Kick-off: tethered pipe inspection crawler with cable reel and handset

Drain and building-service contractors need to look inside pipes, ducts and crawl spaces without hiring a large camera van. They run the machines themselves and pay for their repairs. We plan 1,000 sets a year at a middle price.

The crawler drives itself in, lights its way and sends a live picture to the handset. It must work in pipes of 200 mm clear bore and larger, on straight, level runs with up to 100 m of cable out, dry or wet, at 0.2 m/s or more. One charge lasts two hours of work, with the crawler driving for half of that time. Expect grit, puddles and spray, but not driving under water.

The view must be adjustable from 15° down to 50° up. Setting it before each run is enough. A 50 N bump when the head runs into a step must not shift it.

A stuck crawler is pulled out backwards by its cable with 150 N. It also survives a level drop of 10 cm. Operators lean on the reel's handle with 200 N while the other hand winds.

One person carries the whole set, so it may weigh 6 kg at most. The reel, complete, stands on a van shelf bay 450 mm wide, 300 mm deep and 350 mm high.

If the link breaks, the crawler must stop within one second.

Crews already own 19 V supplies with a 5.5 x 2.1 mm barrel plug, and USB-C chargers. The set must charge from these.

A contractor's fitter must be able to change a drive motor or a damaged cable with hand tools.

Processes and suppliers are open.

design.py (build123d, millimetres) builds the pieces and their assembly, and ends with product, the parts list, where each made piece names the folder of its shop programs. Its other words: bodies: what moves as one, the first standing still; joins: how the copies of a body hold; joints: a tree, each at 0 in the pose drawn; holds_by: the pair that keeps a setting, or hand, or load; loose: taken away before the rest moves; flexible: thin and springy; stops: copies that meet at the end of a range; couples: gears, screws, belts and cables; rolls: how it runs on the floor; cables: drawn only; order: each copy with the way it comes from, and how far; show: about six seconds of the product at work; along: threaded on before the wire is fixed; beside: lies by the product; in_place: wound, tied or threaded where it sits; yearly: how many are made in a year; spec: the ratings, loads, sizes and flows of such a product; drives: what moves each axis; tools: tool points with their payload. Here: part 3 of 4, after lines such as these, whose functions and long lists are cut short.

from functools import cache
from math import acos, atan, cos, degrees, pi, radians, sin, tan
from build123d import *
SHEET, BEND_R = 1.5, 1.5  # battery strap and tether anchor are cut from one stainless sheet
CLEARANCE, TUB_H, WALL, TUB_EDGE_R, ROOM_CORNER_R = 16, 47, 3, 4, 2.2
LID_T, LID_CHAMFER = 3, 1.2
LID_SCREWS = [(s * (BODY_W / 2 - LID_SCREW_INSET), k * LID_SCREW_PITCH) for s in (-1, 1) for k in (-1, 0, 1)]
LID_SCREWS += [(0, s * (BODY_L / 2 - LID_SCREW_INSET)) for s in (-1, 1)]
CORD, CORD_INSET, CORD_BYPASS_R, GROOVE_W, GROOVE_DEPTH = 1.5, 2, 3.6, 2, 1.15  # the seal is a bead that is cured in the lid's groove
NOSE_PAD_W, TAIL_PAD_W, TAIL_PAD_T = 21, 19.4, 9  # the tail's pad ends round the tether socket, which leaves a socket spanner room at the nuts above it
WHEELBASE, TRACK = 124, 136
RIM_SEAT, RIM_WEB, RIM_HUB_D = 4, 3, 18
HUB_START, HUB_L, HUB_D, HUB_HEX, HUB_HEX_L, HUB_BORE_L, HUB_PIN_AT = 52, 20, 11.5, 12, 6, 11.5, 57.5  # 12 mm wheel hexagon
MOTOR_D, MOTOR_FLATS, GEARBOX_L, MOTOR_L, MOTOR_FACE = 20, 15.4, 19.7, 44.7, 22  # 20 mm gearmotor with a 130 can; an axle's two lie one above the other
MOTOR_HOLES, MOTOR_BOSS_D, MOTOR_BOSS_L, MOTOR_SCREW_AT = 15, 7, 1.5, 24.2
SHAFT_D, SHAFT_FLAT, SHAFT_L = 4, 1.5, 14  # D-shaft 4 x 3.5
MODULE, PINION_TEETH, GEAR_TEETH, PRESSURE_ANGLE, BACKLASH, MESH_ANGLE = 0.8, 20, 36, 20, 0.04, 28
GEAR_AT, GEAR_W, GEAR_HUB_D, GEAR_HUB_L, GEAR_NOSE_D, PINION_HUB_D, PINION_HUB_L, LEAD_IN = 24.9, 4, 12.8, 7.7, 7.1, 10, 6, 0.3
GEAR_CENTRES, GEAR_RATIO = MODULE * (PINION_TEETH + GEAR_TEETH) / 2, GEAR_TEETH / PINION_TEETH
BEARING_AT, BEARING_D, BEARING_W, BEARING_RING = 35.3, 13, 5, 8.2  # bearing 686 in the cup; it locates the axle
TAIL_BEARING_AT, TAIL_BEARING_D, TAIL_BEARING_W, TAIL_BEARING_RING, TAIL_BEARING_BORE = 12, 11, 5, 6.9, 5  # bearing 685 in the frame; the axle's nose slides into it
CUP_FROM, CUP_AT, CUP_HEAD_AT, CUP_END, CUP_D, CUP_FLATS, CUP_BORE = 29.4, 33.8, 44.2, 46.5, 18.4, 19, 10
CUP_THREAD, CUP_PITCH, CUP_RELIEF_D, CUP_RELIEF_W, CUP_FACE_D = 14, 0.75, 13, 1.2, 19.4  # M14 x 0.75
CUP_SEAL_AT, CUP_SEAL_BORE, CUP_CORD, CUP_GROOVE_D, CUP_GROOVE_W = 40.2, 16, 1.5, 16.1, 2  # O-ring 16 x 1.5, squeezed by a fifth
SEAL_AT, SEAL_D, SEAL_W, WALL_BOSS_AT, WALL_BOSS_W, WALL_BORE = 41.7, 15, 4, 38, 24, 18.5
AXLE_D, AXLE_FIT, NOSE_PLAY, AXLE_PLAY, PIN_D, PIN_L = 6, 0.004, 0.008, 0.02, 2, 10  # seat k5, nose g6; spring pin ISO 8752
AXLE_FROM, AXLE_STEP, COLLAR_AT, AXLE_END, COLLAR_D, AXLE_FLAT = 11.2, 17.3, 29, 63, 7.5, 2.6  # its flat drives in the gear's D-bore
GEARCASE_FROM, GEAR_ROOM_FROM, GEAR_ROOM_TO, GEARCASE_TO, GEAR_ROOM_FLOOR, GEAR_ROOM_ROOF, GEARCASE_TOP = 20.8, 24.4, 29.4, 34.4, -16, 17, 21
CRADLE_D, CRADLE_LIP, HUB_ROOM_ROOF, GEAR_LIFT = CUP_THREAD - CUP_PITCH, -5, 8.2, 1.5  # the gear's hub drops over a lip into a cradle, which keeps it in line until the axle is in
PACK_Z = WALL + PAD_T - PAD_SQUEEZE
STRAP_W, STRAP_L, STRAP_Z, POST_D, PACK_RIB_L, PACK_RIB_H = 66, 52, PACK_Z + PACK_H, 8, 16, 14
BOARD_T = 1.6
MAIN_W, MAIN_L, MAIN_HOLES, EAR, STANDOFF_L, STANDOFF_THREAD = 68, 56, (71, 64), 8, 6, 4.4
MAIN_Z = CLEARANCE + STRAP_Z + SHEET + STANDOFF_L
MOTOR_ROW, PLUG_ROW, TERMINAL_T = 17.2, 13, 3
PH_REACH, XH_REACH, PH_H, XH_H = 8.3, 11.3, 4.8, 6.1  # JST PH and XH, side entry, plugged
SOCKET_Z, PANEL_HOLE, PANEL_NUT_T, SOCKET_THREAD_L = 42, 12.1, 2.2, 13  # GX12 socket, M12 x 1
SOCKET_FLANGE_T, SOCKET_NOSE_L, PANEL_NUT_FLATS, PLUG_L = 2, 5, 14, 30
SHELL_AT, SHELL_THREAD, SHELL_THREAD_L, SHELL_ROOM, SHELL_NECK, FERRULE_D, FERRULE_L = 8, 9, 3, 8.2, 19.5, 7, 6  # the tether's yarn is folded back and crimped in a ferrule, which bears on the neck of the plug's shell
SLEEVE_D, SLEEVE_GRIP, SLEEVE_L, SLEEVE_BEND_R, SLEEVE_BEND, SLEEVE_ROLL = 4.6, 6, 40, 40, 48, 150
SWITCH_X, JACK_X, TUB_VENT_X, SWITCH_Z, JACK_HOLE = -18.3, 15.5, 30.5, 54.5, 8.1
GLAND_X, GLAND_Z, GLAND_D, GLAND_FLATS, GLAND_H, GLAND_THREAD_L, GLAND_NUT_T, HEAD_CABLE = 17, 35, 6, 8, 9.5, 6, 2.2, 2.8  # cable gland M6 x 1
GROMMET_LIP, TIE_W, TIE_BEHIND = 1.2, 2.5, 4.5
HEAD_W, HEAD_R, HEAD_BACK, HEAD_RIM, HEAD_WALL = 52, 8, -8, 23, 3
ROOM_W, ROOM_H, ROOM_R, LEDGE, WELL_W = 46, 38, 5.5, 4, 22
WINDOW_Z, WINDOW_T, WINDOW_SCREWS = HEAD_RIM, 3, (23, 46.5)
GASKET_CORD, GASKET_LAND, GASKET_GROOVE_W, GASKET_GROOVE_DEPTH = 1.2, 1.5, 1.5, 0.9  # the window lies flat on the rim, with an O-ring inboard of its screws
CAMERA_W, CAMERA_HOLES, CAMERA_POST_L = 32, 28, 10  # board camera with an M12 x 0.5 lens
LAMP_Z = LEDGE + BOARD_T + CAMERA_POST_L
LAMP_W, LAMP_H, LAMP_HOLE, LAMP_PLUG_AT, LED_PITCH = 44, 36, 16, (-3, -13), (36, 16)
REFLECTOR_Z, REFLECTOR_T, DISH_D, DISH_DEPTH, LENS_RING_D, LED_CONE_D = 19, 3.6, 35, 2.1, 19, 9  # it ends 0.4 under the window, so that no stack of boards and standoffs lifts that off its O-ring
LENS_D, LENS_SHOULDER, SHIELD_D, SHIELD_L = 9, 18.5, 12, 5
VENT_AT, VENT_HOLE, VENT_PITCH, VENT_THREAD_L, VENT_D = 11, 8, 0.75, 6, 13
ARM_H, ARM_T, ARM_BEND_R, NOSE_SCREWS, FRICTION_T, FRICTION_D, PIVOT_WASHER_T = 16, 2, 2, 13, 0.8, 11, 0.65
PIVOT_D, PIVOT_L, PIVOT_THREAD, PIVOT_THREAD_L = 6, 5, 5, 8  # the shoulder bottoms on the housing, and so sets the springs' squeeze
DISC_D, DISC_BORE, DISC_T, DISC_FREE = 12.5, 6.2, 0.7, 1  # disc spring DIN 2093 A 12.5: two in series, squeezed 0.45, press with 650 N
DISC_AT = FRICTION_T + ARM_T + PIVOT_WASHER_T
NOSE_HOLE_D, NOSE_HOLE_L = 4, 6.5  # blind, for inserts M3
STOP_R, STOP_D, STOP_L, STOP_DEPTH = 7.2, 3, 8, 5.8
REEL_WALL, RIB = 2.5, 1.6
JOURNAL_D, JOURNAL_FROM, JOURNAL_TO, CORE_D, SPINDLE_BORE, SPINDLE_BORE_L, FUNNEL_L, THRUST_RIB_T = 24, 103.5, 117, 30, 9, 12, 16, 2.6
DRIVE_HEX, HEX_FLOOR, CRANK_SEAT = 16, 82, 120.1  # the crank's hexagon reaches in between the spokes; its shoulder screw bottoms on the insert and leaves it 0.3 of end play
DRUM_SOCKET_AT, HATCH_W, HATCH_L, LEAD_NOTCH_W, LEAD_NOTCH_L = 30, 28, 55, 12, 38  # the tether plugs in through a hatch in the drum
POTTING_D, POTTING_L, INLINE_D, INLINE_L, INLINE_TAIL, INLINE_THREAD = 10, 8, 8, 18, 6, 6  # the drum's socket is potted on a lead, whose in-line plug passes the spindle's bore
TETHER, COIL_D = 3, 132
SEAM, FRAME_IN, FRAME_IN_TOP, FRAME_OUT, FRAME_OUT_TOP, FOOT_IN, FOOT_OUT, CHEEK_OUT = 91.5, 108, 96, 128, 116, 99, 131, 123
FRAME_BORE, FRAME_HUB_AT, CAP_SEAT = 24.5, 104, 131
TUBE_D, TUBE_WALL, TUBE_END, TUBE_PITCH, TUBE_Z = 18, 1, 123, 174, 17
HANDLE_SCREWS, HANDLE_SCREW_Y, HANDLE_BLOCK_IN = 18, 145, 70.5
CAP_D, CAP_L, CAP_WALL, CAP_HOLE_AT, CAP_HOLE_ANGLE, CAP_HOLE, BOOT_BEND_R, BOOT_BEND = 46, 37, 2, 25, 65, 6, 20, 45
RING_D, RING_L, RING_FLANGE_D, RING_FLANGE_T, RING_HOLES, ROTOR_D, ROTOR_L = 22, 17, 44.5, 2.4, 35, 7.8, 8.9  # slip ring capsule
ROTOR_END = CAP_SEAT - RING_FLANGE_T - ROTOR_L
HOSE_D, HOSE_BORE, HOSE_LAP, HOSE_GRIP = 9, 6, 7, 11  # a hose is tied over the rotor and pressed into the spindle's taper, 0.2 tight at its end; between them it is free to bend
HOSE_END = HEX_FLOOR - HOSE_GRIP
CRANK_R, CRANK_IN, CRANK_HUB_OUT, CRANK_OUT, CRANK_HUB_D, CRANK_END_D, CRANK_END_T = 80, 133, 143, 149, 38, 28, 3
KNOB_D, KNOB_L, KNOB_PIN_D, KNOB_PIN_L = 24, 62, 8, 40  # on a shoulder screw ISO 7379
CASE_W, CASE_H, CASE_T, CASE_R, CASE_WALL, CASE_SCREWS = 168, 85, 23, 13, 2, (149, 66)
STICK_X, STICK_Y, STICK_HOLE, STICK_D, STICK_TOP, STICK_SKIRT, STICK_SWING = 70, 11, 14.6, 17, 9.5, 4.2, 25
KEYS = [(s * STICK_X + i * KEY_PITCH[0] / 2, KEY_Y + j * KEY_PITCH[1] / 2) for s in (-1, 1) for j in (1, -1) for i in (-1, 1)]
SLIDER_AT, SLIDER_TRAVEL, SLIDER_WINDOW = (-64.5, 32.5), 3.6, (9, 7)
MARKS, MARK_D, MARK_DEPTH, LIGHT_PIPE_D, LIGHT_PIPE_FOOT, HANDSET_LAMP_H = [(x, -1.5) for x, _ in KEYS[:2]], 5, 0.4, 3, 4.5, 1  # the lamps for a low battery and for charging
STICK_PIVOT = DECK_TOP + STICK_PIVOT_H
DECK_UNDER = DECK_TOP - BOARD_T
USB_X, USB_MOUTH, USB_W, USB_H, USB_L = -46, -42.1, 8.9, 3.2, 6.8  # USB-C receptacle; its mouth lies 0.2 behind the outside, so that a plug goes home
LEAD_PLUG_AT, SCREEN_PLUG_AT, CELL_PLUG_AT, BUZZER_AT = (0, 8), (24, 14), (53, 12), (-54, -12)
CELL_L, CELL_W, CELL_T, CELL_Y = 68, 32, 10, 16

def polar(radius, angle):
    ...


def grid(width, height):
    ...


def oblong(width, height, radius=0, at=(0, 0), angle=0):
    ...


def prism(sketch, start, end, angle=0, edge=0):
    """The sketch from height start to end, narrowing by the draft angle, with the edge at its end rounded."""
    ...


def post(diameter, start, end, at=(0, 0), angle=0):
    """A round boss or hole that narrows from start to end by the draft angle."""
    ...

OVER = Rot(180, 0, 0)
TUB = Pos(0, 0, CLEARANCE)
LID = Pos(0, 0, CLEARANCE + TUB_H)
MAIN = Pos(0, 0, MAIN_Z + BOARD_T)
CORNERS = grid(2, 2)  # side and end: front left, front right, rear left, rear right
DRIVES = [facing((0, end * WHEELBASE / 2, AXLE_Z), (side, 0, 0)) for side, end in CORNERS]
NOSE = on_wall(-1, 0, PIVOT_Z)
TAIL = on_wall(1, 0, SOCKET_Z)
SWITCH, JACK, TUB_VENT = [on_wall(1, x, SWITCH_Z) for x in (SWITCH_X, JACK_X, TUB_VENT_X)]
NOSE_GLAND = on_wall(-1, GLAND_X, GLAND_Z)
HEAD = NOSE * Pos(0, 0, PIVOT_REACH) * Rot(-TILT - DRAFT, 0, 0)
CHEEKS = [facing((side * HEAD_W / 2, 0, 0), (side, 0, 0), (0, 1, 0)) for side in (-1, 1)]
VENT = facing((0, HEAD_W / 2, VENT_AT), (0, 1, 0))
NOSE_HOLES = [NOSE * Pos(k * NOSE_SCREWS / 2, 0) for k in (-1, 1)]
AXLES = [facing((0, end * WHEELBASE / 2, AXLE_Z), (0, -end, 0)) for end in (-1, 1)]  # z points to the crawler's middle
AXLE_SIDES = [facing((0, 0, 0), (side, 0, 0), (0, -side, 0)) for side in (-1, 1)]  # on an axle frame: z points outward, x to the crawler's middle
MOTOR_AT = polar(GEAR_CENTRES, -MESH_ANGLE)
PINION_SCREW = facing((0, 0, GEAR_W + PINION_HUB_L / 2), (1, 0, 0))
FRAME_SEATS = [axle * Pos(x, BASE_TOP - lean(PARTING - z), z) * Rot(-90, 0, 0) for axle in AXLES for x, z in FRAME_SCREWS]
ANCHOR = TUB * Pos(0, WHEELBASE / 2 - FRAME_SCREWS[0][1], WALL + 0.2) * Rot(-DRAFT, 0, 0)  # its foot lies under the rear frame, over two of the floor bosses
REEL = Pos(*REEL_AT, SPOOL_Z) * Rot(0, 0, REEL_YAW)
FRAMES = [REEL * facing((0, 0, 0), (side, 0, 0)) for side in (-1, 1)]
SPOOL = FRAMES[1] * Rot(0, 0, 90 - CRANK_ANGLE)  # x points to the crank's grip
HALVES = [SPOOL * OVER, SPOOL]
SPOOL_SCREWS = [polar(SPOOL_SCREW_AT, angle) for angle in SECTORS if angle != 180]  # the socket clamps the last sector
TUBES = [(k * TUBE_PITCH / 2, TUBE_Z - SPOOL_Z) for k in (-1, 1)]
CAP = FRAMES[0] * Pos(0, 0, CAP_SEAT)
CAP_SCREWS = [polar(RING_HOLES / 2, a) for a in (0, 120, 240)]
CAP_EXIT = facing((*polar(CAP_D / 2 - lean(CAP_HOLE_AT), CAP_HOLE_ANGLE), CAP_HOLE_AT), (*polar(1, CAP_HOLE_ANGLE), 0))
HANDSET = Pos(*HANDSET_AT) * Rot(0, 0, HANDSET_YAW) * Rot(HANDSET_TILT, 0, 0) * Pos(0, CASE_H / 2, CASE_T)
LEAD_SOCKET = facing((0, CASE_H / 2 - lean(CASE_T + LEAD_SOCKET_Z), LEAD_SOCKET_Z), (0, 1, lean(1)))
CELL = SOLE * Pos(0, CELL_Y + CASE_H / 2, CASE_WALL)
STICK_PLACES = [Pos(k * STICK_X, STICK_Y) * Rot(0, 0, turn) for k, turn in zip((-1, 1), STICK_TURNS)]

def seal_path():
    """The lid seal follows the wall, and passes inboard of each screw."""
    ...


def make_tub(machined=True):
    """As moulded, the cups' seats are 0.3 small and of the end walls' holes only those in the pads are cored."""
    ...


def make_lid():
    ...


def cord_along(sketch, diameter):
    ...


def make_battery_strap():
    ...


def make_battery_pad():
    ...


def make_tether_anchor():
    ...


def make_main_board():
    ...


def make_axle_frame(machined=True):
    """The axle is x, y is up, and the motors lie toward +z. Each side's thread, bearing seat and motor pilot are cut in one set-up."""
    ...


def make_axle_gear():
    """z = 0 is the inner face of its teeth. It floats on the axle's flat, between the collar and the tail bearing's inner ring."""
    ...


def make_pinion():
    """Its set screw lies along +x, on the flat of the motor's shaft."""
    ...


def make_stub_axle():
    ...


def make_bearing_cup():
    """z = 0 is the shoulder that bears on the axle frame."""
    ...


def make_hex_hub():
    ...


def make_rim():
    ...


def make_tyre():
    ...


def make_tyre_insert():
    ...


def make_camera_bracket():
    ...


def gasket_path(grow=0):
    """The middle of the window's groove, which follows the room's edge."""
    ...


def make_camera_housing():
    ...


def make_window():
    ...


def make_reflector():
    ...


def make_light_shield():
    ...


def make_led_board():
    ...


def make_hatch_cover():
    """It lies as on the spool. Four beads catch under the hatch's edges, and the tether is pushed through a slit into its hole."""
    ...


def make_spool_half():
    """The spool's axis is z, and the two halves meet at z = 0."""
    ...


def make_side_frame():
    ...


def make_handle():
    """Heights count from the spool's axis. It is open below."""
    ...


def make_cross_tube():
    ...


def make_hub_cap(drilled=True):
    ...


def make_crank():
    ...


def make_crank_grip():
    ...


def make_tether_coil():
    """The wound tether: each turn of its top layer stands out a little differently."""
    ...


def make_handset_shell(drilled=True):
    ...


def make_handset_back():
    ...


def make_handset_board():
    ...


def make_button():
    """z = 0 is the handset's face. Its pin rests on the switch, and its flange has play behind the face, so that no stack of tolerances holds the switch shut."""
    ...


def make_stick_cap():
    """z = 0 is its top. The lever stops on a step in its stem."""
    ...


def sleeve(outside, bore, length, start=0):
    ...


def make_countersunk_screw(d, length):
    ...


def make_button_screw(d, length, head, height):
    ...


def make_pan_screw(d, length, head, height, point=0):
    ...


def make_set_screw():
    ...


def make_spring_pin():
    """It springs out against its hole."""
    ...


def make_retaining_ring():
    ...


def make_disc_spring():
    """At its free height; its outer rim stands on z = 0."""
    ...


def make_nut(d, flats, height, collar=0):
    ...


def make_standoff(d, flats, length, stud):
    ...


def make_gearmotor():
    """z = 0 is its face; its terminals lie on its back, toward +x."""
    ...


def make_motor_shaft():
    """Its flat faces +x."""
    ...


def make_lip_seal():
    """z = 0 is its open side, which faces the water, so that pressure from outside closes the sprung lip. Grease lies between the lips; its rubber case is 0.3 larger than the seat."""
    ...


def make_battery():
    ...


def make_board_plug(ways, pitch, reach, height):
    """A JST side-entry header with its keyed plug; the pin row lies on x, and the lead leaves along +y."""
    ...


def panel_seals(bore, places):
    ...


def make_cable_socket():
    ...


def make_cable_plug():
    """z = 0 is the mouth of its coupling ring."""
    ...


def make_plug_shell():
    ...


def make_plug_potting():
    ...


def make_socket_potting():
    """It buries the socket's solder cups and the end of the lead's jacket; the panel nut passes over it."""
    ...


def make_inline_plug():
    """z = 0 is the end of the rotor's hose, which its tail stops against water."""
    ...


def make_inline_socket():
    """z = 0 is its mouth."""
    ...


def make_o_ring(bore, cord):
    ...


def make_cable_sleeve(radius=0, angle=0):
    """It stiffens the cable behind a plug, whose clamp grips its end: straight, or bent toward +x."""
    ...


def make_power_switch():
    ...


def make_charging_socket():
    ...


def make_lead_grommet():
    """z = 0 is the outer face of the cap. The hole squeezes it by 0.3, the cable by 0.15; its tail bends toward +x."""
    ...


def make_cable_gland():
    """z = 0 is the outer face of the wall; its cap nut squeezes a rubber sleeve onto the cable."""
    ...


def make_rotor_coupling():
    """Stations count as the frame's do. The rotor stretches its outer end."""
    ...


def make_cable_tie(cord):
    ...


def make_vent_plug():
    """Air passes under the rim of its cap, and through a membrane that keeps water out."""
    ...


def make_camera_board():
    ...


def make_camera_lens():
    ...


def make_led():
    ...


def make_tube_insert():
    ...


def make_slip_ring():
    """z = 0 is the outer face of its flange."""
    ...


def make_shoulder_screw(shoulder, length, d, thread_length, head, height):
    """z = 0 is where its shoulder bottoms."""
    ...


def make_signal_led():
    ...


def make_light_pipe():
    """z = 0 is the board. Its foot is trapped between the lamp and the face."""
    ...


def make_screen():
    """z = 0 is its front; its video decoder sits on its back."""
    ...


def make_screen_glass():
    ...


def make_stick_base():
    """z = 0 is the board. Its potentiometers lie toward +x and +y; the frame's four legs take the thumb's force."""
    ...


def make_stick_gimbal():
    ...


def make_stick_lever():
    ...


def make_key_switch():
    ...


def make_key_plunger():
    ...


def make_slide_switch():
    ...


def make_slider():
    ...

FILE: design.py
def make_usb_socket():
    """Its mouth lies at the origin and faces +y."""
    with BuildPart() as socket:
        add(prism(oblong(USB_W, USB_H, 1.3, (0, USB_H / 2)), 0, USB_L))
        add(prism(oblong(USB_W - 0.6, USB_H - 0.6, 1, (0, USB_H / 2)), 0, USB_L - 1), mode=Mode.SUBTRACT)
        add(prism(oblong(6.7, 0.7, at=(0, USB_H / 2)), 1.8, USB_L - 1))
    return Plane.XZ * socket.part


def make_cell():
    return prism(oblong(CELL_L, CELL_W, 2), 0, CELL_T, edge=1.5)


# ================================================================ places that repeat
WHEELS = [drive * Pos(0, 0, TRACK / 2) for drive in DRIVES]
# each motor's x points to the crawler's middle: the front left and the rear right one lie above the axle
MOTORS = [drive * Rot(0, 0, 90 + 90 * side * end) * Pos(*MOTOR_AT, MOTOR_FACE) for drive, (side, end) in zip(DRIVES, CORNERS)]
MESH_PHASE = (180 - MESH_ANGLE - 180 / PINION_TEETH + GEAR_RATIO * (-MESH_ANGLE % (360 / GEAR_TEETH))) % (360 / PINION_TEETH)
ROTORS = [motor * Rot(0, 0, MESH_PHASE) for motor in MOTORS]
PINIONS = [rotor * Pos(0, 0, GEAR_AT - MOTOR_FACE) for rotor in ROTORS]
along_axles = lambda station: [drive * Pos(0, 0, station) for drive in DRIVES]
POSTS = [TUB * Pos(*at, STRAP_Z) for at in grid(*MAIN_HOLES)]
PIVOTS = [HEAD * cheek for cheek in CHEEKS]
GLANDS = [NOSE_GLAND, HEAD * Pos(0, 0, HEAD_BACK) * Rot(0, 180, 0)]

LAMP = HEAD * Pos(0, 0, LAMP_Z)
SOCKETS = [TAIL, HANDSET * LEAD_SOCKET, SPOOL * Pos(-DRUM_SOCKET_AT, 0, REEL_WALL)]
PLUGS = [socket * Pos(0, 0, SOCKET_FLANGE_T + 0.3) for socket in SOCKETS]
TETHER_SLEEVE = PLUGS[0] * Pos(0, 0, PLUG_L) * Rot(0, 0, SLEEVE_ROLL)
BOOT = CAP * CAP_EXIT * Rot(0, 0, 90)
CRANK_END = SPOOL * Pos(CRANK_R, 0, CRANK_OUT)
KNOB = CRANK_END * Pos(0, 0, 1.6)
STICKS = [HANDSET * Pos(k * STICK_X, STICK_Y, STICK_PIVOT) for k in (-1, 1)]
DECK = HANDSET * Pos(0, 0, DECK_UNDER)
# board plugs: x, y and the way the lead leaves, as an angle from +y; but for the motors', no two on a board are of one series and number of ways
MOTOR_PLUGS = [(side * (MOTOR_FACE - MOTOR_L - TERMINAL_T / 2), end * MOTOR_ROW, 90 - 90 * end) for side, end in CORNERS]
HEAD_PLUG, TETHER_PLUG = (4.5, -PLUG_ROW, 180), (-5.5, PLUG_ROW, 0)
BATTERY_PLUG, SWITCH_PLUG, CHARGING_PLUG = (21.5, -9.5, 270), (-16.3, PLUG_ROW, 0), (5.5, PLUG_ROW, 0)
on_top = lambda x, y, angle: MAIN * Pos(x, y) * Rot(0, 0, angle)
hanging = lambda board, x, y, angle: board * Pos(x, y) * Rot(0, 0, angle) * Rot(0, 180, 0)
LAMP_PLUG = hanging(LAMP, *LAMP_PLUG_AT, 270)
LEAD_PLUG, SCREEN_PLUG, CELL_PLUG = hanging(DECK, *LEAD_PLUG_AT, 0), hanging(DECK, *SCREEN_PLUG_AT, 0), hanging(DECK, *CELL_PLUG_AT, 90)

if __name__ == "__main__":
    insert_m25, screw_29x8, nut_m4, nut_m12 = sleeve(3.5, 2.5, -5), make_pan_screw(2.9, 8, 5.5, 2.4, 2.3), make_nut(4, 7, 3.2, 1.8), make_nut(12, PANEL_NUT_FLATS, PANEL_NUT_T)
    ph2, ph3, ph4, ph5, ph6 = [make_board_plug(ways, 2, PH_REACH, PH_H) for ways in range(2, 7)]
    screw_m4x12, washer_m4, screw_8x40 = make_button_screw(4, 12, 7.6, 2.2), sleeve(9, 4.3, 0.8), make_shoulder_screw(KNOB_PIN_D, KNOB_PIN_L, 6, 11, 13, 5.5)
    copies_of = lambda piece, places: [place * piece for place in places]
    assembly = Compound(children=[
        TUB * make_tub(),  # Tub-1
        LID * make_lid(),  # Lid-1
        LID * Pos(0, 0, GROOVE_DEPTH / 2) * cord_along(seal_path(), CORD),  # Lid seal-1
        *[LID * Pos(*at) * insert_m25 for at in LID_SCREWS],  # Insert M2.5
        *copies_of(make_countersunk_screw(2.5, 8), [LID * Pos(*at, LID_T) for at in LID_SCREWS]),  # Lid screw
        *copies_of(make_axle_frame(), AXLES),  # Axle frame
        *[seat * Pos(0, 0, 0.02) * screw_29x8 for seat in FRAME_SEATS],  # Floor screw
        *copies_of(make_gearmotor(), MOTORS),  # Gearmotor
        *copies_of(make_motor_shaft(), ROTORS),  # Gearmotor shaft
        *copies_of(make_countersunk_screw(2.5, 6), [m * Pos(k * MOTOR_HOLES / 2, 0, MOTOR_SCREW_AT - MOTOR_FACE) for m in MOTORS for k in (-1, 1)]),  # Motor screw
        *copies_of(make_pinion(), PINIONS),  # Pinion
        *copies_of(make_set_screw(), [pinion * PINION_SCREW * Pos(0, 0, SHAFT_FLAT + 3) for pinion in PINIONS]),  # Pinion set screw
        *copies_of(make_axle_gear(), along_axles(GEAR_AT)),  # Axle gear
        *copies_of(make_stub_axle(), along_axles(AXLE_FROM)),  # Stub axle
        *copies_of(make_bearing_cup(), along_axles(CUP_AT)),  # Bearing cup
        *copies_of(make_o_ring(CUP_SEAL_BORE, CUP_CORD), along_axles(CUP_SEAL_AT)),  # Cup seal
        *copies_of(make_retaining_ring(), along_axles(BEARING_AT + BEARING_W)),  # Retaining ring
        *copies_of(sleeve(BEARING_RING, AXLE_D, BEARING_W), along_axles(BEARING_AT)),  # Bearing inner ring
        *copies_of(sleeve(BEARING_D, BEARING_RING + 0.2, BEARING_W), along_axles(BEARING_AT)),  # Bearing outer ring
        *copies_of(sleeve(TAIL_BEARING_RING, TAIL_BEARING_BORE, TAIL_BEARING_W), along_axles(TAIL_BEARING_AT)),  # Tail bearing inner ring
        *copies_of(sleeve(TAIL_BEARING_D, TAIL_BEARING_RING + 0.2, TAIL_BEARING_W), along_axles(TAIL_BEARING_AT)),  # Tail bearing outer ring
        *copies_of(make_lip_seal(), [place * OVER for place in along_axles(SEAL_AT + SEAL_W)]),  # Lip seal
        *copies_of(make_hex_hub(), along_axles(HUB_START)),  # Hex hub
        *copies_of(make_spring_pin(), [place * Rot(-90, 0, 0) for place in along_axles(HUB_PIN_AT)]),  # Spring pin
        *copies_of(make_rim(), WHEELS),  # Rim
        *copies_of(make_tyre(), WHEELS),  # Tyre
        *copies_of(make_tyre_insert(), WHEELS),  # Tyre insert
        *[wheel * Pos(0, 0, RIM_SEAT + RIM_WEB) * washer_m4 for wheel in WHEELS],  # Washer M4
        *copies_of(make_button_screw(4, 10, 7.6, 2.2), [wheel * Pos(0, 0, RIM_SEAT + RIM_WEB + 0.8) for wheel in WHEELS]),  # Screw M4x10
        TUB * Pos(0, 0, WALL) * make_battery_pad(),  # Battery pad-1
        TUB * Pos(0, 0, PACK_Z) * make_battery(),  # Battery-1
        TUB * Pos(0, 0, STRAP_Z) * make_battery_strap(),  # Battery strap-1
        *copies_of(sleeve(4, 3, -6), POSTS),  # Insert M3
        *copies_of(make_standoff(3, 5, STANDOFF_L, 6), [place * Pos(0, 0, SHEET) for place in POSTS]),  # Board standoff
        Pos(0, 0, MAIN_Z) * make_main_board(),  # Main board-1
        *copies_of(make_button_screw(3, 5, 5.7, 1.65), [MAIN * Pos(*at) for at in grid(*MAIN_HOLES)]),  # Board screw
        *[on_top(*plug) * ph2 for plug in MOTOR_PLUGS],  # Plug PH2
        on_top(*HEAD_PLUG) * ph6,  # Plug PH6-1
        on_top(*TETHER_PLUG) * ph5,  # Plug PH5-1
        on_top(*CHARGING_PLUG) * ph3,  # Plug PH3-1
        on_top(*SWITCH_PLUG) * make_board_plug(2, 2.5, XH_REACH, XH_H),  # Plug XH2-1
        on_top(*BATTERY_PLUG) * make_board_plug(3, 2.5, XH_REACH, XH_H),  # Plug XH3-1
        ANCHOR * make_tether_anchor(),  # Tether anchor-1
        *copies_of(make_cable_socket(), SOCKETS),  # Cable socket
        *panel_seals(12, [*SOCKETS, SWITCH]),  # Socket seal
        *panel_seals(VENT_HOLE, [HEAD * VENT, TUB_VENT, JACK]),  # Panel seal
        *panel_seals(GLAND_D, GLANDS),  # Gland seal
        *copies_of(make_cable_plug(), PLUGS),  # Cable plug
        *copies_of(make_plug_shell(), PLUGS),  # Plug shell
        *copies_of(sleeve(FERRULE_D, TETHER, -FERRULE_L, SHELL_NECK), PLUGS[::2]),  # Tether ferrule
        *copies_of(make_plug_potting(), PLUGS[::2]),  # Plug potting
        TETHER_SLEEVE * make_cable_sleeve(SLEEVE_BEND_R, SLEEVE_BEND),  # Tether sleeve-1
        PLUGS[1] * Pos(0, 0, PLUG_L) * make_cable_sleeve(),  # Lead sleeve-1
        *[place * Pos(0, 0, -depth) * OVER * nut_m12 for place, depth in [(TAIL, TAIL_PAD_T + SHEET), (SOCKETS[1], CASE_WALL), (SWITCH, WALL), (SOCKETS[2], 2 * REEL_WALL)]],  # Panel nut
        SWITCH * make_power_switch(),  # Power switch-1
        JACK * make_charging_socket(),  # Charging socket-1
        JACK * Pos(0, 0, -WALL) * OVER * make_nut(8, 11, PANEL_NUT_T),  # Charging socket nut-1
        TUB_VENT * Pos(0, 0, -WALL) * OVER * make_nut(VENT_HOLE, 11, PANEL_NUT_T),  # Vent nut-1
        *copies_of(make_cable_gland(), GLANDS),  # Cable gland
        NOSE_GLAND * Pos(0, 0, -WALL) * OVER * make_nut(GLAND_D, GLAND_FLATS, GLAND_NUT_T),  # Gland nut-1
        *copies_of(sleeve(NOSE_HOLE_D, 3, -6), NOSE_HOLES),  # Insert M3
        NOSE * make_camera_bracket(),  # Camera bracket-1
        *copies_of(make_button_screw(3, 6, 5.7, 1.65), [place * Pos(0, 0, ARM_T) for place in NOSE_HOLES]),  # Nose screw
        HEAD * make_camera_housing(),  # Camera housing-1
        *copies_of(sleeve(FRICTION_D, PIVOT_D + 0.1, FRICTION_T), PIVOTS),  # Friction washer
        *copies_of(sleeve(12, DISC_BORE, PIVOT_WASHER_T), [pivot * Pos(0, 0, FRICTION_T + ARM_T) for pivot in PIVOTS]),  # Pivot washer
        *copies_of(make_disc_spring(), [pivot * Pos(0, 0, (DISC_AT + PIVOT_L) / 2) * Rot(flip, 0, 0) for pivot in PIVOTS for flip in (180, 0)]),  # Disc spring
        *copies_of(make_shoulder_screw(PIVOT_D, PIVOT_L, PIVOT_THREAD, PIVOT_THREAD_L, 10, 3), PIVOTS),  # Pivot screw
        *copies_of(post(STOP_D + 0.06, 0, STOP_L), [pivot * Pos(0, -STOP_R, -STOP_DEPTH) for pivot in PIVOTS]),  # Stop pin
        *copies_of(make_vent_plug(), [HEAD * VENT, TUB_VENT]),  # Vent plug
        HEAD * Pos(0, 0, LEDGE) * make_camera_board(),  # Camera board-1
        HEAD * Pos(0, 0, LEDGE + BOARD_T) * make_camera_lens(),  # Camera lens-1
        *copies_of(make_standoff(2, 3, CAMERA_POST_L, 6), [HEAD * Pos(*at, LEDGE + BOARD_T) for at in grid(CAMERA_HOLES, CAMERA_HOLES)]),  # Camera standoff
        LAMP * make_led_board(),  # LED board-1
        *copies_of(make_led(), [LAMP * Pos(*at, BOARD_T) for at in grid(*LED_PITCH)]),  # LED
        LAMP_PLUG * ph2,  # Plug PH2-5
        *copies_of(make_pan_screw(2, 5, 4, 1.6), [LAMP * Pos(*at, BOARD_T) for at in grid(CAMERA_HOLES, CAMERA_HOLES)]),  # LED board screw
        HEAD * Pos(0, 0, REFLECTOR_Z) * make_reflector(),  # Reflector-1
        HEAD * Pos(0, 0, LENS_SHOULDER) * make_light_shield(),  # Light shield-1
        HEAD * Pos(0, 0, HEAD_RIM - GASKET_GROOVE_DEPTH / 2) * cord_along(gasket_path(), GASKET_CORD),  # Window gasket-1
        HEAD * Pos(0, 0, WINDOW_Z) * make_window(),  # Window-1
        *copies_of(sleeve(5, 2.2, 0.3), [HEAD * Pos(*at, WINDOW_Z + WINDOW_T) for at in grid(*WINDOW_SCREWS)]),  # Window washer
        *copies_of(make_pan_screw(2, 8, 4, 1.6), [HEAD * Pos(*at, WINDOW_Z + WINDOW_T + 0.3) for at in grid(*WINDOW_SCREWS)]),  # Window screw

        *copies_of(make_side_frame(), FRAMES),  # Side frame
        REEL * make_handle(),  # Handle-1
        *[frame * Pos(k * HANDLE_SCREWS / 2, HANDLE_SCREW_Y, SEAM + REEL_WALL) * screw_m4x12 for frame in FRAMES for k in (-1, 1)],  # Screw M4x12
        *[frame * Pos(k * HANDLE_SCREWS / 2, HANDLE_SCREW_Y, SEAM - 3) * OVER * Rot(0, 0, 90) * nut_m4 for frame in FRAMES for k in (-1, 1)],  # Locknut M4
        *copies_of(make_cross_tube(), [FRAMES[1] * Pos(*at) for at in TUBES]),  # Cross tube
        *copies_of(make_tube_insert(), [frame * Pos(*at, TUBE_END) for frame in FRAMES for at in TUBES]),  # Tube insert
        *copies_of(make_button_screw(5, 12, 9.5, 2.75), [frame * Pos(*at, TUBE_END + REEL_WALL + 0.5) for frame in FRAMES for at in TUBES]),  # Foot screw
        *copies_of(make_spool_half(), HALVES),  # Spool half
        *[SPOOL * Pos(*at, REEL_WALL) * screw_m4x12 for at in SPOOL_SCREWS],  # Screw M4x12
        *[SPOOL * Pos(*at, -REEL_WALL) * OVER * nut_m4 for at in SPOOL_SCREWS],  # Locknut M4
        SOCKETS[2] * make_socket_potting(),  # Socket potting-1
        FRAMES[0] * Pos(0, 0, HOSE_END) * make_inline_plug(),  # Inline plug-1
        FRAMES[0] * Pos(0, 0, HOSE_END - INLINE_L) * make_inline_socket(),  # Inline socket-1
        SPOOL * make_hatch_cover(),  # Hatch cover-1
        SPOOL * make_tether_coil(),  # Tether coil-1
        CAP * make_slip_ring(),  # Slip ring-1
        CAP * post(ROTOR_D, ROTOR_END - CAP_SEAT, RING_L - 2),  # Slip ring rotor-1
        FRAMES[0] * make_rotor_coupling(),  # Rotor coupling-1
        FRAMES[0] * Pos(0, 0, ROTOR_END + (HOSE_LAP - TIE_W) / 2) * make_cable_tie(ROTOR_D + 2.5),  # Coupling tie-1
        CAP * make_hub_cap(),  # Hub cap-1
        *copies_of(make_pan_screw(2.9, 13, 5.5, 2.4, 2.3), [CAP * Pos(*at, CAP_WALL) for at in CAP_SCREWS]),  # Cap screw
        BOOT * make_lead_grommet(),  # Lead grommet-1
        CAP * CAP_EXIT * Pos(0, 0, -CAP_WALL - TIE_BEHIND) * make_cable_tie(TETHER),  # Lead tie-1
        SPOOL * Pos(0, 0, HEX_FLOOR) * sleeve(SPINDLE_BORE, 6, -SPINDLE_BORE_L),  # Insert M6-1
        SPOOL * Pos(0, 0, CRANK_IN) * make_crank(),  # Crank-1
        SPOOL * Pos(0, 0, CRANK_SEAT) * sleeve(16, 8.4, 1.6),  # Washer M8-1
        SPOOL * Pos(0, 0, HEX_FLOOR) * screw_8x40,  # Crank screw-1
        CRANK_END * sleeve(12, 6.4, 1.6),  # Washer M6-1
        KNOB * Pos(0, 0, 0.3) * make_crank_grip(),  # Crank grip-1
        KNOB * screw_8x40,  # Grip screw-1
        CRANK_END * Pos(0, 0, -CRANK_END_T) * OVER * make_nut(6, 10, 4, 2),  # Locknut M6-1

        HANDSET * make_handset_shell(),  # Handset shell-1
        HANDSET * make_handset_back(),  # Handset back-1
        *[DECK * Pos(*at) * insert_m25 for at in grid(*CASE_SCREWS)],  # Insert M2.5
        *copies_of(make_countersunk_screw(2.5, 20), [HANDSET * Pos(*at) for at in grid(*CASE_SCREWS)]),  # Handset screw
        HANDSET * Pos(0, 0, -CASE_WALL) * make_screen(),  # Screen-1
        HANDSET * Pos(0, 0, -CASE_WALL) * make_screen_glass(),  # Screen glass-1
        DECK * make_handset_board(),  # Handset board-1
        *copies_of(make_stick_base(), [DECK * Pos(0, 0, BOARD_T) * place for place in STICK_PLACES]),  # Stick base
        *copies_of(make_stick_gimbal(), STICKS),  # Stick gimbal
        *copies_of(make_stick_lever(), STICKS),  # Stick lever
        *copies_of(make_stick_cap(), [stick * Pos(0, 0, STICK_TOP - STICK_PIVOT) for stick in STICKS]),  # Stick cap
        *copies_of(make_key_switch(), [DECK * Pos(*at, BOARD_T) for at in KEYS]),  # Key switch
        *copies_of(make_key_plunger(), [DECK * Pos(*at, BOARD_T) for at in KEYS]),  # Key plunger
        *copies_of(make_button(), [HANDSET * Pos(*at) for at in KEYS]),  # Button
        DECK * Pos(*SLIDER_AT, BOARD_T) * make_slide_switch(),  # Slide switch-1
        DECK * Pos(*SLIDER_AT, BOARD_T) * Pos(SLIDER_TRAVEL / 2, 0) * make_slider(),  # Slider-1
        DECK * Pos(USB_X, USB_MOUTH, BOARD_T) * Rot(0, 0, 180) * make_usb_socket(),  # USB socket-1
        LEAD_PLUG * ph5,  # Plug PH5-2
        SCREEN_PLUG * ph4,  # Plug PH4-1
        CELL_PLUG * ph3,  # Plug PH3-2
        *copies_of(make_signal_led(), [DECK * Pos(*at, BOARD_T) for at in MARKS]),  # Signal LED
        *copies_of(make_light_pipe(), [DECK * Pos(*at, BOARD_T) for at in MARKS]),  # Light pipe
        HANDSET * CELL * make_cell(),  # Cell-1
    ])


# ================================================================ the product
def spot(place, x=0, y=0, z=0):
    return [round(v, 3) for v in (place * Pos(x, y, z)).position]


def way(place, x=0, y=0, z=1):
    return [round(v, 5) for v in (place * Pos(x, y, z)).position - place.position]


def copies(name, *numbers):
    return [f"{name}-{n}" for n in numbers]


def made(name, material, finish, **more):
    return {name: {"folder": name.lower().replace(" ", "_"), "material": material, "finish": finish, **more}}


def thread(male, d, pitch, start, end, at=(0, 0)):
    return {"male": male, "d": d, "pitch": pitch, "from": [*at, start], "to": [*at, end]}


def put(names, direction=(0, 0, 1), travel=60):
    return {"put": [names] if isinstance(names, str) else names, "from": list(direction), "travel": travel}


def group(name, *steps):
    return {"group": name, "steps": [{"put": [steps[0]]}, *steps[1:]]}


def run(body, points, first=None, last=None):
    """Points of a cable on one body; between its ends it heads from each point's neighbour to the next."""
    p = [Vector(*q) for q in points]
    heads = [(p[min(k + 1, len(p) - 1)] - p[k]).normalized() + (p[k] - p[k - 1]).normalized() if 0 < k < len(p) - 1 else p[min(k + 1, len(p) - 1)] - p[max(k - 1, 0)] for k in range(len(p))]
    heads[0], heads[-1] = Vector(*first) if first else heads[0], Vector(*last) if last else heads[-1]
    return [[body, [round(v, 2) for v in q], [round(v, 3) for v in h.normalized()]] for q, h in zip(p, heads)]


def cable(d, finish, *runs):
    return {"d": d, "finish": finish, "through": [point for part in runs for point in part]}


def leads(d, body, points, first, last, apart, colours=("red", "black")):
    """Single leads side by side."""
    return [cable(d, f"{colour} rubber", run(body, [Vector(*p) + Vector(*apart) * (k - (len(colours) - 1) / 2) for p in points], first, last)) for k, colour in enumerate(colours)]


def mouth(plug, reach=PH_REACH, height=PH_H):
    return spot(plug, 0, reach, height / 2)


def loose_turns():
    """The last turns of the tether, which cross the pack unevenly; the free end leaves under the left flange."""
    stations = [66, 58, 61, 47, 36, 41, 24, 13, 19, 2, -9, -4, -21, -33, -27, -44, -57, -51, -64, -67]
    r, steps = COIL_D / 2 + 3.6, 8
    points = []
    for k in range((len(stations) - 1) * steps + 1):
        turn, part = divmod(k, steps)
        a, b = stations[turn], stations[min(turn + 1, len(stations) - 1)]
        angle, sway = 270 - 360 * k / steps, 3 * sin(2.4 * turn) * sin(radians(360 * part / steps))
        y, z = polar(r + 1.2 * (turn % 3) * sin(radians(180 * part / steps)), angle)
        x = a + (b - a) * part / steps + sway
        points.append(["spool", spot(REEL, x, y, z), way(REEL, (b - a) / (6.3 * r), *polar(1, angle - 90))])
    return points


SHOW_RUN = 400
WHEEL_NAMES = ["front left wheel", "front right wheel", "rear left wheel", "rear right wheel"]
MOTOR_NAMES = [name.replace("wheel", "motor") for name in WHEEL_NAMES]
WITH_THERMISTOR = ("red", "white", "black")
MAIN_PLUGS = [*copies("Plug PH2", 1, 2, 3, 4), "Plug PH3-1", "Plug PH5-1", "Plug PH6-1", "Plug XH2-1", "Plug XH3-1"]
STICK_NAMES = ["drive stick", "lamp stick"]
UP, AHEAD, BACK = (0, 0, 1), (0, -1, 0), (0, 1, 0)
LEFT, RIGHT, LENS, FACE, BEHIND = way(FRAMES[0]), way(FRAMES[1]), way(HEAD), way(HANDSET), way(HANDSET, z=-1)
WHITE, CHARCOAL, GREY_CABLE, STAINLESS = "#eef0f3 plastic", "#353b47 plastic", "#737985 rubber", "stainless steel 304"
GEARMOTOR = "DC gear motor 20 x 44.7 with a 130 can, two M2.5 on 15, D-shaft 4, metal spur gears 100:1, 12 V, 140 rpm free, 0.7 N m at the stall current of 1.6 A"
BEARING = "ball bearing 686-2RS, 6 x 13 x 5, stainless"
CABLE_PLUG = "sealed 5-pin cable plug of the GX12 kind, with screwed back shell and cable clamp"
SLIP_RING = "slip ring capsule 22 mm, 6 ways, 2 A"
CAMERA = "board camera 32 x 32, analogue video, 5 V 0.6 W, with M12 lens"
SCREEN = "5 inch TFT screen with analogue video decoder, 5 V 1.5 W"
STICK = "two-axis through-hole thumb joystick of the RKJXV kind, 10k, 11.2 high, spring centred"
KEY_SWITCH = "tactile switch 6 x 6 x 9.5, 1.6 N, 50 mA"
SLIDE_SWITCH = "slide switch SPDT 1 A with detent, knob 10 high"


def frame_steps(k):
    """An axle frame is built on the bench, and then lowered onto its three floor bosses. It lifts out again once its two cups and its floor screws are undone."""
    numbers, middle = (2 * k - 1, 2 * k), way(AXLES[k - 1], z=50)
    along = lambda n, distance: way(DRIVES[n - 1], z=distance)
    bearings = [put([f"Tail bearing inner ring-{n}", f"Tail bearing outer ring-{n}"], along(n, 1), 30) for n in numbers]
    motors = [step for n in numbers for step in ({"put": [f"Gearmotor-{n}", f"Gearmotor shaft-{n}"], "path": [along(n, -SHAFT_L - 1), middle]}, put(copies("Motor screw", 2 * n - 1, 2 * n), along(n, 1), 20))]
    gears = [step for n in numbers for step in ({"put": [f"Axle gear-{n}"], "path": [[0, 0, GEAR_LIFT], way(AXLES[k - 1], z=-35)]}, put(f"Pinion-{n}", along(n, 1), 20),
                                                put(f"Pinion set screw-{n}", way(PINIONS[n - 1] * PINION_SCREW), 15))]
    return [group(f"axle frame {k}", f"Axle frame-{k}", *bearings, *motors, *gears), put(f"@axle frame {k}")]


def axle_steps(n):
    """A half axle is pressed and pinned on the bench, each ring by a sleeve of its own. It slides through gear and tail bearing by hand, and its cup is screwed home."""
    out, inward = way(DRIVES[n - 1]), way(DRIVES[n - 1], z=-1)
    return [
        group(f"half axle {n}", f"Stub axle-{n}", put([f"Bearing inner ring-{n}", f"Bearing outer ring-{n}"], out, 35), put(f"Bearing cup-{n}", inward, 40), put(f"Retaining ring-{n}", out, 30),
              put(f"Lip seal-{n}", out, 30), put(f"Cup seal-{n}", inward, 35), put(f"Hex hub-{n}", out, 30), put(f"Spring pin-{n}", UP, 15)),
        put(f"@half axle {n}", out, 40),
    ]

def wheel_steps(n):
    out, inward = way(DRIVES[n - 1]), way(DRIVES[n - 1], z=-1)
    return [
        group(f"tyre {n}", f"Tyre-{n}", put(f"Tyre insert-{n}", inward, 40), put(f"Rim-{n}", out, 40)),
        put(f"@tyre {n}", out, 40),
        put(f"Washer M4-{n}", out, 25),
        put(f"Screw M4x10-{n}", out, 25),
    ]


def fitting_steps(fitting, seal, place, nut=None, reach=20):
    """A fitting goes through its wall from outside, with its O-ring on its thread."""
    name = fitting.lower().replace("-", " ")
    return [group(name, fitting, put(seal, way(place, z=-1), 20)), put(f"@{name}", way(place), 25), *([put(nut, way(place, z=-1), reach)] if nut else [])]


def plug_steps(name, n, ferrule):
    """The shell is threaded on the cable first; it is screwed to the plug once the ferrule is crimped and the cores are soldered."""
    out, inward = way(PLUGS[n - 1]), way(PLUGS[n - 1], z=-1)
    return group(name, f"Plug shell-{n}", *([put(f"Tether ferrule-{ferrule}", inward, 15)] if ferrule else []), put(f"Cable plug-{n}", inward, 10),
                 *([{"put": [f"Plug potting-{ferrule}"], "in_place": "poured"}] if ferrule else []), *[put(f"{piece}-1", out, 10) for piece in ("Tether sleeve", "Lead sleeve")[n - 1:n]])


def motor_leads(n):
    """A lower motor's leads rise between the frame and the battery."""
    (side, end), plug = CORNERS[n], mouth(on_top(*MOTOR_PLUGS[n]))
    start = spot(MOTORS[n], MOTOR_D / 2 - 1.5, 0, -MOTOR_L - TERMINAL_T / 2)
    rise = [(start[0], end * (MAIN_L / 2 + 1.6), z) for z in (start[2] + 4, start[2] + 9, plug[2] - 9, plug[2] - 4) if side != end]
    return leads(1.3, "chassis", [start, *rise, plug], (0, -end, 0), (0, -end, 0), (-1.5 * end, 0, 0))


def over_motor(x, end):
    """The way of a cable through the notch in a frame's spine, and between the lid and the flat of the upper motor's can."""
    return [(x, end * y, z) for y, z in ((56, 57.5), (51.5, 60.3), (47, 61.1), (38, 61.1), (33.5, 59.8), (29.5, 55.6), (25.7, 52.1))]


def panel_leads(d, start, end, x):
    return leads(d, "chassis", [start, (0.6 * start[0] + 0.4 * x, WHEELBASE / 2 + 4, SWITCH_Z + 0.5), *over_motor(x, 1)[:-2], ((x + end[0]) / 2, MAIN_L / 2 + 1.5, SWITCH_Z + 1), end], AHEAD, AHEAD, (-1.7, 0, 0))


bend_end = lambda place, radius, angle: place * Pos(radius, 0) * Rot(0, angle, 0) * Pos(-radius, 0)
sleeve_end, boot_end = bend_end(TETHER_SLEEVE, SLEEVE_BEND_R, SLEEVE_BEND), bend_end(BOOT * Pos(0, 0, 1.5), BOOT_BEND_R, BOOT_BEND)
free_tether = [spot(REEL, -67, 0, -COIL_D / 2 - 3.6), spot(REEL, -69, -35, -80), spot(REEL, -70, -72, -90), spot(REEL, -74, -102, -97)]
floor_loop = [(-249, 230, 55), (-266, 249, 48), (-291, 264, 40), (-337, 283, 24), (-382, 296, 10), (-420, 301, 3), (-452, 287, 2), (-455, 254, 2), (-428, 236, 2), (-400, 246, 2), (-378, 279, 2), (-361, 324, 2),
              (-354, 376, 2), (-358, 434, 2), (-349, 494, 2), (-320, 526, 2), (-287, 529, 2), (-264, 503, 2), (-262, 457, 2), (-283, 414, 2), (-289, 379, 2), (-267, 338, 2), (-224, 294, 2), (-190, 277, 2),
              (-159, 267, 5), (-135, 271, 22), (-114, 280, 62), (-97, 286, 103), (-76, 282, 141), (-57, 273, 168), (-43, 268, 177.5)]
cap_exit = CAP * CAP_EXIT
sheath_end = spot(HEAD, z=HEAD_BACK + HEAD_WALL + TIE_BEHIND)
head_x, tether_x = HEAD_PLUG[0], TETHER_PLUG[0]
to_nose = [*over_motor(head_x, -1)[::-1], (12, -65, 54.5), (16, -72, 47), (GLAND_X, -77, 38)]
slack_loop = [(17, -105, 32.5), (17, -107.5, 26.5), (14.5, -107.5, 20.5), (8.5, -107, 18), (2.5, -106.5, 20.5), (0, -106, 26.5), (0, -108, 32)]  # behind the head, and long enough for its lowest tilt
service_loop = [(4.5, -8), (9, 14), (9, 30), (6.4, 36.4), (0, 39), (-6.4, 36.4), (-9, 30), (-9.5, 5), (-10, -20), (-13, -27), (-20, -30), (-27, -27)]  # in the spool's core: the in-line plug comes out with the slip ring

product = {
    "name": "Tethered pipe inspection crawler with reel and handset",
    "yearly": 1000,
    "pieces": {
        **made("Tub", "ABS", WHITE),
        **made("Lid", "aluminium 6061-T6", "white paint"),
        **made("Axle frame", "zinc", "zinc", threads=[{"male": False, "d": CUP_THREAD, "pitch": CUP_PITCH, "from": spot(side, z=CUP_AT), "to": spot(side, z=GEAR_ROOM_TO)} for side in AXLE_SIDES]),
        **made("Bearing cup", "aluminium 6061-T6", "anodised aluminium", threads=[thread(True, CUP_THREAD, CUP_PITCH, CUP_FROM - CUP_AT, -CUP_RELIEF_W)]),  # with thread locker
        **made("Axle gear", "steel C45", "steel"),
        **made("Pinion", "steel C45", "steel", threads=[{"male": False, "d": 3, "pitch": 0.5, "from": spot(PINION_SCREW, z=PINION_HUB_D / 2), "to": spot(PINION_SCREW, z=SHAFT_D / 2)}]),
        **made("Stub axle", "stainless steel 420", "stainless steel"),
        **made("Hex hub", "brass C360", "nickel", threads=[thread(False, 4, 0.7, HUB_L, HUB_BORE_L + 1.2)]),
        **made("Rim", "PA6", "#17181b plastic"),
        **made("Tyre", "rubber NR", "black rubber"),
        **made("Tyre insert", "foam", "dark grey foam"),
        **made("Battery pad", "foam", "black foam"),
        **made("Battery strap", STAINLESS, "stainless steel"),
        **made("Tether anchor", STAINLESS, "stainless steel"),
        **made("Main board", "FR4", "green"),
        **made("Camera bracket", STAINLESS, "stainless steel"),
        **made("Camera housing", "aluminium 6061-T6", "white paint"),
        **made("LED board", "FR4", "white"),
        **made("Reflector", "ABS", WHITE),
        **made("Light shield", "rubber EPDM", "black rubber"),
        **made("Window", "acrylic", "clear"),
        **made("Side frame", "PP", CHARCOAL),
        **made("Handle", "PP", CHARCOAL),
        **made("Cross tube", STAINLESS, "polished stainless steel"),
        **made("Spool half", "PP", "#2aa5e8 plastic"),
        **made("Hatch cover", "rubber EPDM", "black rubber"),
        **made("Hub cap", "ABS", "#a3abb5 plastic"),
        **made("Crank", "PA6-GF30", "#1b1d22 plastic"),
        **made("Crank grip", "PP", "#1b1d22 plastic"),
        **made("Handset shell", "ABS", "#dfe2e8 plastic"),
        **made("Handset back", "ABS", "#dfe2e8 plastic"),
        **made("Handset board", "FR4", "green"),
        **made("Button", "ABS", WHITE),
        **made("Stick cap", "TPU", WHITE),
        "Gearmotor": {"bought": GEARMOTOR, "finish": "zinc steel", "grams": 44, "threads": [thread(False, 2.5, 0.45, 0, -4.5, (k * MOTOR_HOLES / 2, 0)) for k in (-1, 1)]},
        "Gearmotor shaft": {"bought": GEARMOTOR, "finish": "steel", "grams": 2},
        "Bearing inner ring": {"bought": BEARING, "finish": "stainless steel", "grams": 0.9},
        "Bearing outer ring": {"bought": BEARING, "finish": "stainless steel", "grams": 2.1},
        "Tail bearing inner ring": {"bought": "BEARING 685"},
        "Tail bearing outer ring": {"bought": "BEARING 685"},
        "Spring pin": {"bought": f"slotted spring pin ISO 8752 {PIN_D} x {PIN_L}, stainless", "finish": "stainless steel", "material": "stainless spring steel 301"},
        "Lip seal": {"bought": "double-lip shaft seal 6 x 15 x 4 NBR, stainless spring", "finish": "black rubber", "material": "rubber NBR"},
        "Lid seal": {"bought": "form-in-place silicone gasket, 30 Shore A, bead 1.5, dispensed in the lid's groove and cured there", "finish": "red silicone", "material": "silicone"},
        "Window gasket": {"bought": "O-ring 52 x 1.2 silicone, 40 Shore A", "finish": "white silicone", "material": "silicone"},
        "Cup seal": {"bought": f"ORING {CUP_SEAL_BORE}x{CUP_CORD}"},
        "Retaining ring": {"bought": "snap ring (circlip without lugs) for a 13 bore, section 1 x 0.5, stainless", "finish": "stainless steel", "material": "stainless spring steel 301", "flexible": True},
        "Socket seal": {"bought": "ORING 12x1"},
        "Panel seal": {"bought": "ORING 8x1"},
        "Gland seal": {"bought": "ORING 6x1"},
        "Battery": {"bought": "lithium-ion battery pack 3S 18650, 11.1 V 2.6 Ah, with protection, thermistor and keyed plug", "finish": "blue plastic", "grams": 150},
        "Cell": {"bought": "lithium polymer cell 3.7 V 2.5 Ah, with protection, thermistor and keyed plug", "finish": "aluminium", "grams": 46},
        "Board standoff": {"bought": "hexagon spacer M3 x 6, male-female", "finish": "brass", "material": "brass C360", "threads": [thread(True, 3, 0.5, 0, -6), thread(False, 3, 0.5, STANDOFF_L, STANDOFF_L - STANDOFF_THREAD)]},
        "Camera standoff": {"bought": "hexagon spacer M2 x 10, male-female", "finish": "brass", "material": "brass C360", "threads": [thread(True, 2, 0.4, 0, -6), thread(False, 2, 0.4, CAMERA_POST_L, CAMERA_POST_L - STANDOFF_THREAD)]},
        "Plug PH2": {"bought": "JST PH 2-way side-entry header with keyed plug, 2 A", "finish": "white plastic", "grams": 0.3},
        "Plug PH3": {"bought": "JST PH 3-way side-entry header with keyed plug, 2 A", "finish": "white plastic", "grams": 0.4},
        "Plug PH4": {"bought": "JST PH 4-way side-entry header with keyed plug, 2 A", "finish": "white plastic", "grams": 0.5},
        "Plug PH5": {"bought": "JST PH 5-way side-entry header with keyed plug, 2 A", "finish": "white plastic", "grams": 0.6},
        "Plug PH6": {"bought": "JST PH 6-way side-entry header with keyed plug, 2 A", "finish": "white plastic", "grams": 0.7},
        "Plug XH2": {"bought": "JST XH 2-way side-entry header with keyed plug, 3 A", "finish": "white plastic", "grams": 0.5},
        "Plug XH3": {"bought": "JST XH 3-way side-entry header with keyed plug, 3 A", "finish": "white plastic", "grams": 0.7},
        "Cable socket": {"bought": "sealed 5-pin panel socket of the GX12 kind, long thread M12 x 1 x 13, IP67", "finish": "nickel", "grams": 9, "threads": [thread(True, 12, 1, 0, -SOCKET_THREAD_L), thread(True, 12, 1, SOCKET_FLANGE_T, SOCKET_FLANGE_T + SOCKET_NOSE_L)]},
        "Cable plug": {"bought": CABLE_PLUG, "finish": "nickel", "grams": 7, "threads": [thread(False, 12, 1, 0, SOCKET_NOSE_L - 0.3), thread(True, SHELL_THREAD, 0.5, SHELL_AT + SHELL_THREAD_L, SHELL_AT)]},
        "Plug shell": {"bought": CABLE_PLUG, "finish": "nickel", "grams": 5, "threads": [thread(False, SHELL_THREAD, 0.5, SHELL_AT, SHELL_AT + SHELL_THREAD_L + 0.8)]},
        "Tether ferrule": {"bought": "crimp ferrule 7 x 6 with support sleeve, for the aramid yarn of a 3 mm cable, 400 N", "finish": "nickel", "material": "brass C260"},
        **{name: {"bought": "epoxy potting compound", "finish": "black plastic", "grams": grams} for name, grams in (("Plug potting", 0.3), ("Socket potting", 0.7))},
        "Inline plug": {"bought": "keyed 5-pin in-line cable plug, 8 across, M6 x 0.5, IP67, 1 A", "finish": "black plastic", "grams": 1.5, "threads": [thread(True, INLINE_THREAD, 0.5, -INLINE_L, -INLINE_L - INLINE_TAIL)]},
        "Inline socket": {"bought": "keyed 5-pin in-line cable socket, 8 across, M6 x 0.5, IP67, 1 A, moulded on a lead of 0.2 m", "finish": "black plastic", "grams": 3, "threads": [thread(False, INLINE_THREAD, 0.5, 0, -INLINE_TAIL - 1)]},
        "Tether sleeve": {"bought": "heat-shrink sleeve 6 mm, 40 long, bent", "finish": "black rubber", "material": "rubber"},
        "Lead sleeve": {"bought": "heat-shrink sleeve 6 mm, 46 long", "finish": "black rubber", "material": "rubber"},
        "Panel nut": {"bought": "panel nut M12 x 1", "finish": "nickel", "material": "brass C360", "threads": [thread(False, 12, 1, 0, PANEL_NUT_T)]},
        # the leads of switch and charging socket are soldered and sleeved on the bench
        "Power switch": {"bought": "sealed latching push switch 12 mm, 5 A 24 V, IP67", "finish": "stainless steel", "grams": 7, "threads": [thread(True, 12, 1, 0, -12)]},
        "Charging socket": {"bought": "sealed DC socket 5.5 x 2.1 with rubber cap, 3 A", "finish": "black plastic", "grams": 4, "threads": [thread(True, 8, 0.75, 0, -9)]},
        **{name: {"bought": "panel nut M8 x 0.75", "finish": "nickel", "material": "brass C360", "threads": [thread(False, 8, 0.75, 0, PANEL_NUT_T)]} for name in ("Charging socket nut", "Vent nut")},
        "Cable gland": {"bought": "brass cable gland M6 x 1 for cables of 2 to 3.2, IP68", "finish": "nickel", "grams": 3, "threads": [thread(True, GLAND_D, 1, 0, -GLAND_THREAD_L)]},
        "Gland nut": {"bought": "gland locknut M6 x 1", "finish": "nickel", "material": "brass C360", "threads": [thread(False, GLAND_D, 1, 0, GLAND_NUT_T)]},
        "Lead grommet": {"bought": "rubber grommet with bend relief for a 3 mm cable, hole 6, wall 2", "finish": "black rubber", "material": "rubber EPDM"},
        "Coupling tie": {"bought": "cable tie 2.5, on the hose", "finish": "black plastic", "material": "PA6"},
        "Lead tie": {"bought": "cable tie 2.5, on a 3 mm cable", "finish": "black plastic", "material": "PA6"},
        "Vent plug": {"bought": "screw-in membrane breather M8 x 0.75, IP68", "finish": "black plastic", "grams": 0.6, "threads": [thread(True, VENT_HOLE, VENT_PITCH, 0, -VENT_THREAD_L)]},
        "Camera board": {"bought": CAMERA, "finish": "green plastic", "grams": 6},
        "Camera lens": {"bought": CAMERA, "finish": "#24365e plastic", "grams": 6},
        "LED": {"bought": "white LED 2835 with lens, 0.5 W", "finish": "white plastic", "grams": 0.1},
        "Stop pin": {"bought": f"grooved pin ISO 8740 {STOP_D} x {STOP_L}, stainless", "finish": "stainless steel", "material": STAINLESS},  # its three grooves raise ridges that bite
        "Friction washer": {"bought": "fibre friction washer 6.1 x 11 x 0.8", "finish": "dark grey plastic", "material": "phenolic laminate"},
        "Pivot washer": {"bought": "thrust washer 6.2 x 12 x 0.65, nickel-plated bronze", "finish": "nickel", "material": "phosphor bronze"},
        "Disc spring": {"bought": "disc spring DIN 2093 A 12.5 x 6.2 x 0.7, stainless, 650 N at 0.225", "finish": "stainless steel", "material": "stainless spring steel 301", "flexible": True},
        "Pivot screw": {"bought": "low-head shoulder screw 6 x 5, M5 x 8, stainless", "finish": "stainless steel", "material": STAINLESS, "threads": [thread(True, PIVOT_THREAD, 0.8, 0, -PIVOT_THREAD_L)]},
        "Window washer": {"bought": "NYLON M2"},
        "Signal LED": {"bought": "indicator LED 0805, 2 mA, one red and one green", "finish": "white plastic", "grams": 0.01},
        "Light pipe": {"bought": "shouldered light pipe for a 3 mm hole, 12.5 long", "finish": "clear", "material": "PC"},
        "Tether coil": {"bought": "tether cable 3 mm, 5 cores with aramid yarn, PUR jacket, 100 m", "finish": GREY_CABLE, "material": "rubber", "grams": 1100},
        "Slip ring": {"bought": SLIP_RING, "finish": "black plastic", "grams": 18},
        "Slip ring rotor": {"bought": SLIP_RING, "finish": "black plastic", "grams": 4},
        "Rotor coupling": {"bought": "braided rubber hose 6 x 9, 56 long", "finish": "black rubber", "material": "rubber NBR"},
        "Tube insert": {"bought": "weld-in threaded bung M5 for tube 18 x 1, stainless", "finish": "stainless steel", "material": STAINLESS, "threads": [thread(False, 5, 0.8, 0, -10)]},  # its weld is ground flush
        "Locknut M6": {"bought": "low nylon-insert nut DIN 985, M6, stainless", "finish": "stainless steel", "material": STAINLESS, "threads": [thread(False, 6, 1, 0, 6)]},
        **{name: {"bought": "shoulder screw ISO 7379 8 x 40, M6, stainless", "finish": "stainless steel", "material": STAINLESS, "threads": [thread(True, 6, 1, 0, -11)]} for name in ("Crank screw", "Grip screw")},
        "Screen": {"bought": SCREEN, "finish": "black plastic", "grams": 55},
        "Screen glass": {"bought": SCREEN, "finish": "#7fd3ec plastic", "grams": 17},
        "Stick base": {"bought": STICK, "finish": "black plastic", "grams": 3},
        "Stick gimbal": {"bought": STICK, "finish": "black plastic", "grams": 0.1},
        "Stick lever": {"bought": STICK, "finish": "black plastic", "grams": 0.3},
        "Key switch": {"bought": KEY_SWITCH, "finish": "black plastic", "grams": 0.25},
        "Key plunger": {"bought": KEY_SWITCH, "finish": "black plastic", "grams": 0.05},
        "Slide switch": {"bought": SLIDE_SWITCH, "finish": "black plastic", "grams": 0.5},
        "Slider": {"bought": SLIDE_SWITCH, "finish": "white plastic", "grams": 0.1},
        "USB socket": {"bought": "USB-C charging receptacle, 6 pins", "finish": "nickel", "grams": 0.7},
        # motor, set, wheel, pivot, nose, board, foot and crank screws have a nylon locking patch (DIN 267-28)
        **{name: {"bought": size, "finish": "stainless steel"} for name, size in {
            "Lid screw": "ISO10642 M2.5x8", "Handset screw": "ISO10642 M2.5x20", "Motor screw": "ISO10642 M2.5x6", "Floor screw": "TAPPING 2.9x8", "Cap screw": "TAPPING 2.9x13",
            "Pinion set screw": "ISO4026 M3x3", "Screw M4x10": "ISO7380 M4x10", "Screw M4x12": "ISO7380 M4x12", "Board screw": "ISO7380 M3x5", "Nose screw": "ISO7380 M3x6",
            "Foot screw": "ISO7380 M5x12", "LED board screw": "ISO7045 M2x5", "Window screw": "ISO7045 M2x8", "Washer M4": "ISO7089 M4", "Washer M6": "ISO7089 M6", "Washer M8": "ISO7089 M8",
            "Locknut M4": "ISO10511 M4"}.items()},
        "Insert M2.5": {"bought": "INSERT M2.5x5"},
        "Insert M3": {"bought": "INSERT M3x6"},
        "Insert M6": {"bought": "brass heat-set insert M6, 12 long, for a hole of 9", "finish": "brass", "material": "brass C360", "threads": [thread(False, 6, 1, 0, -SPINDLE_BORE_L)]},
    },
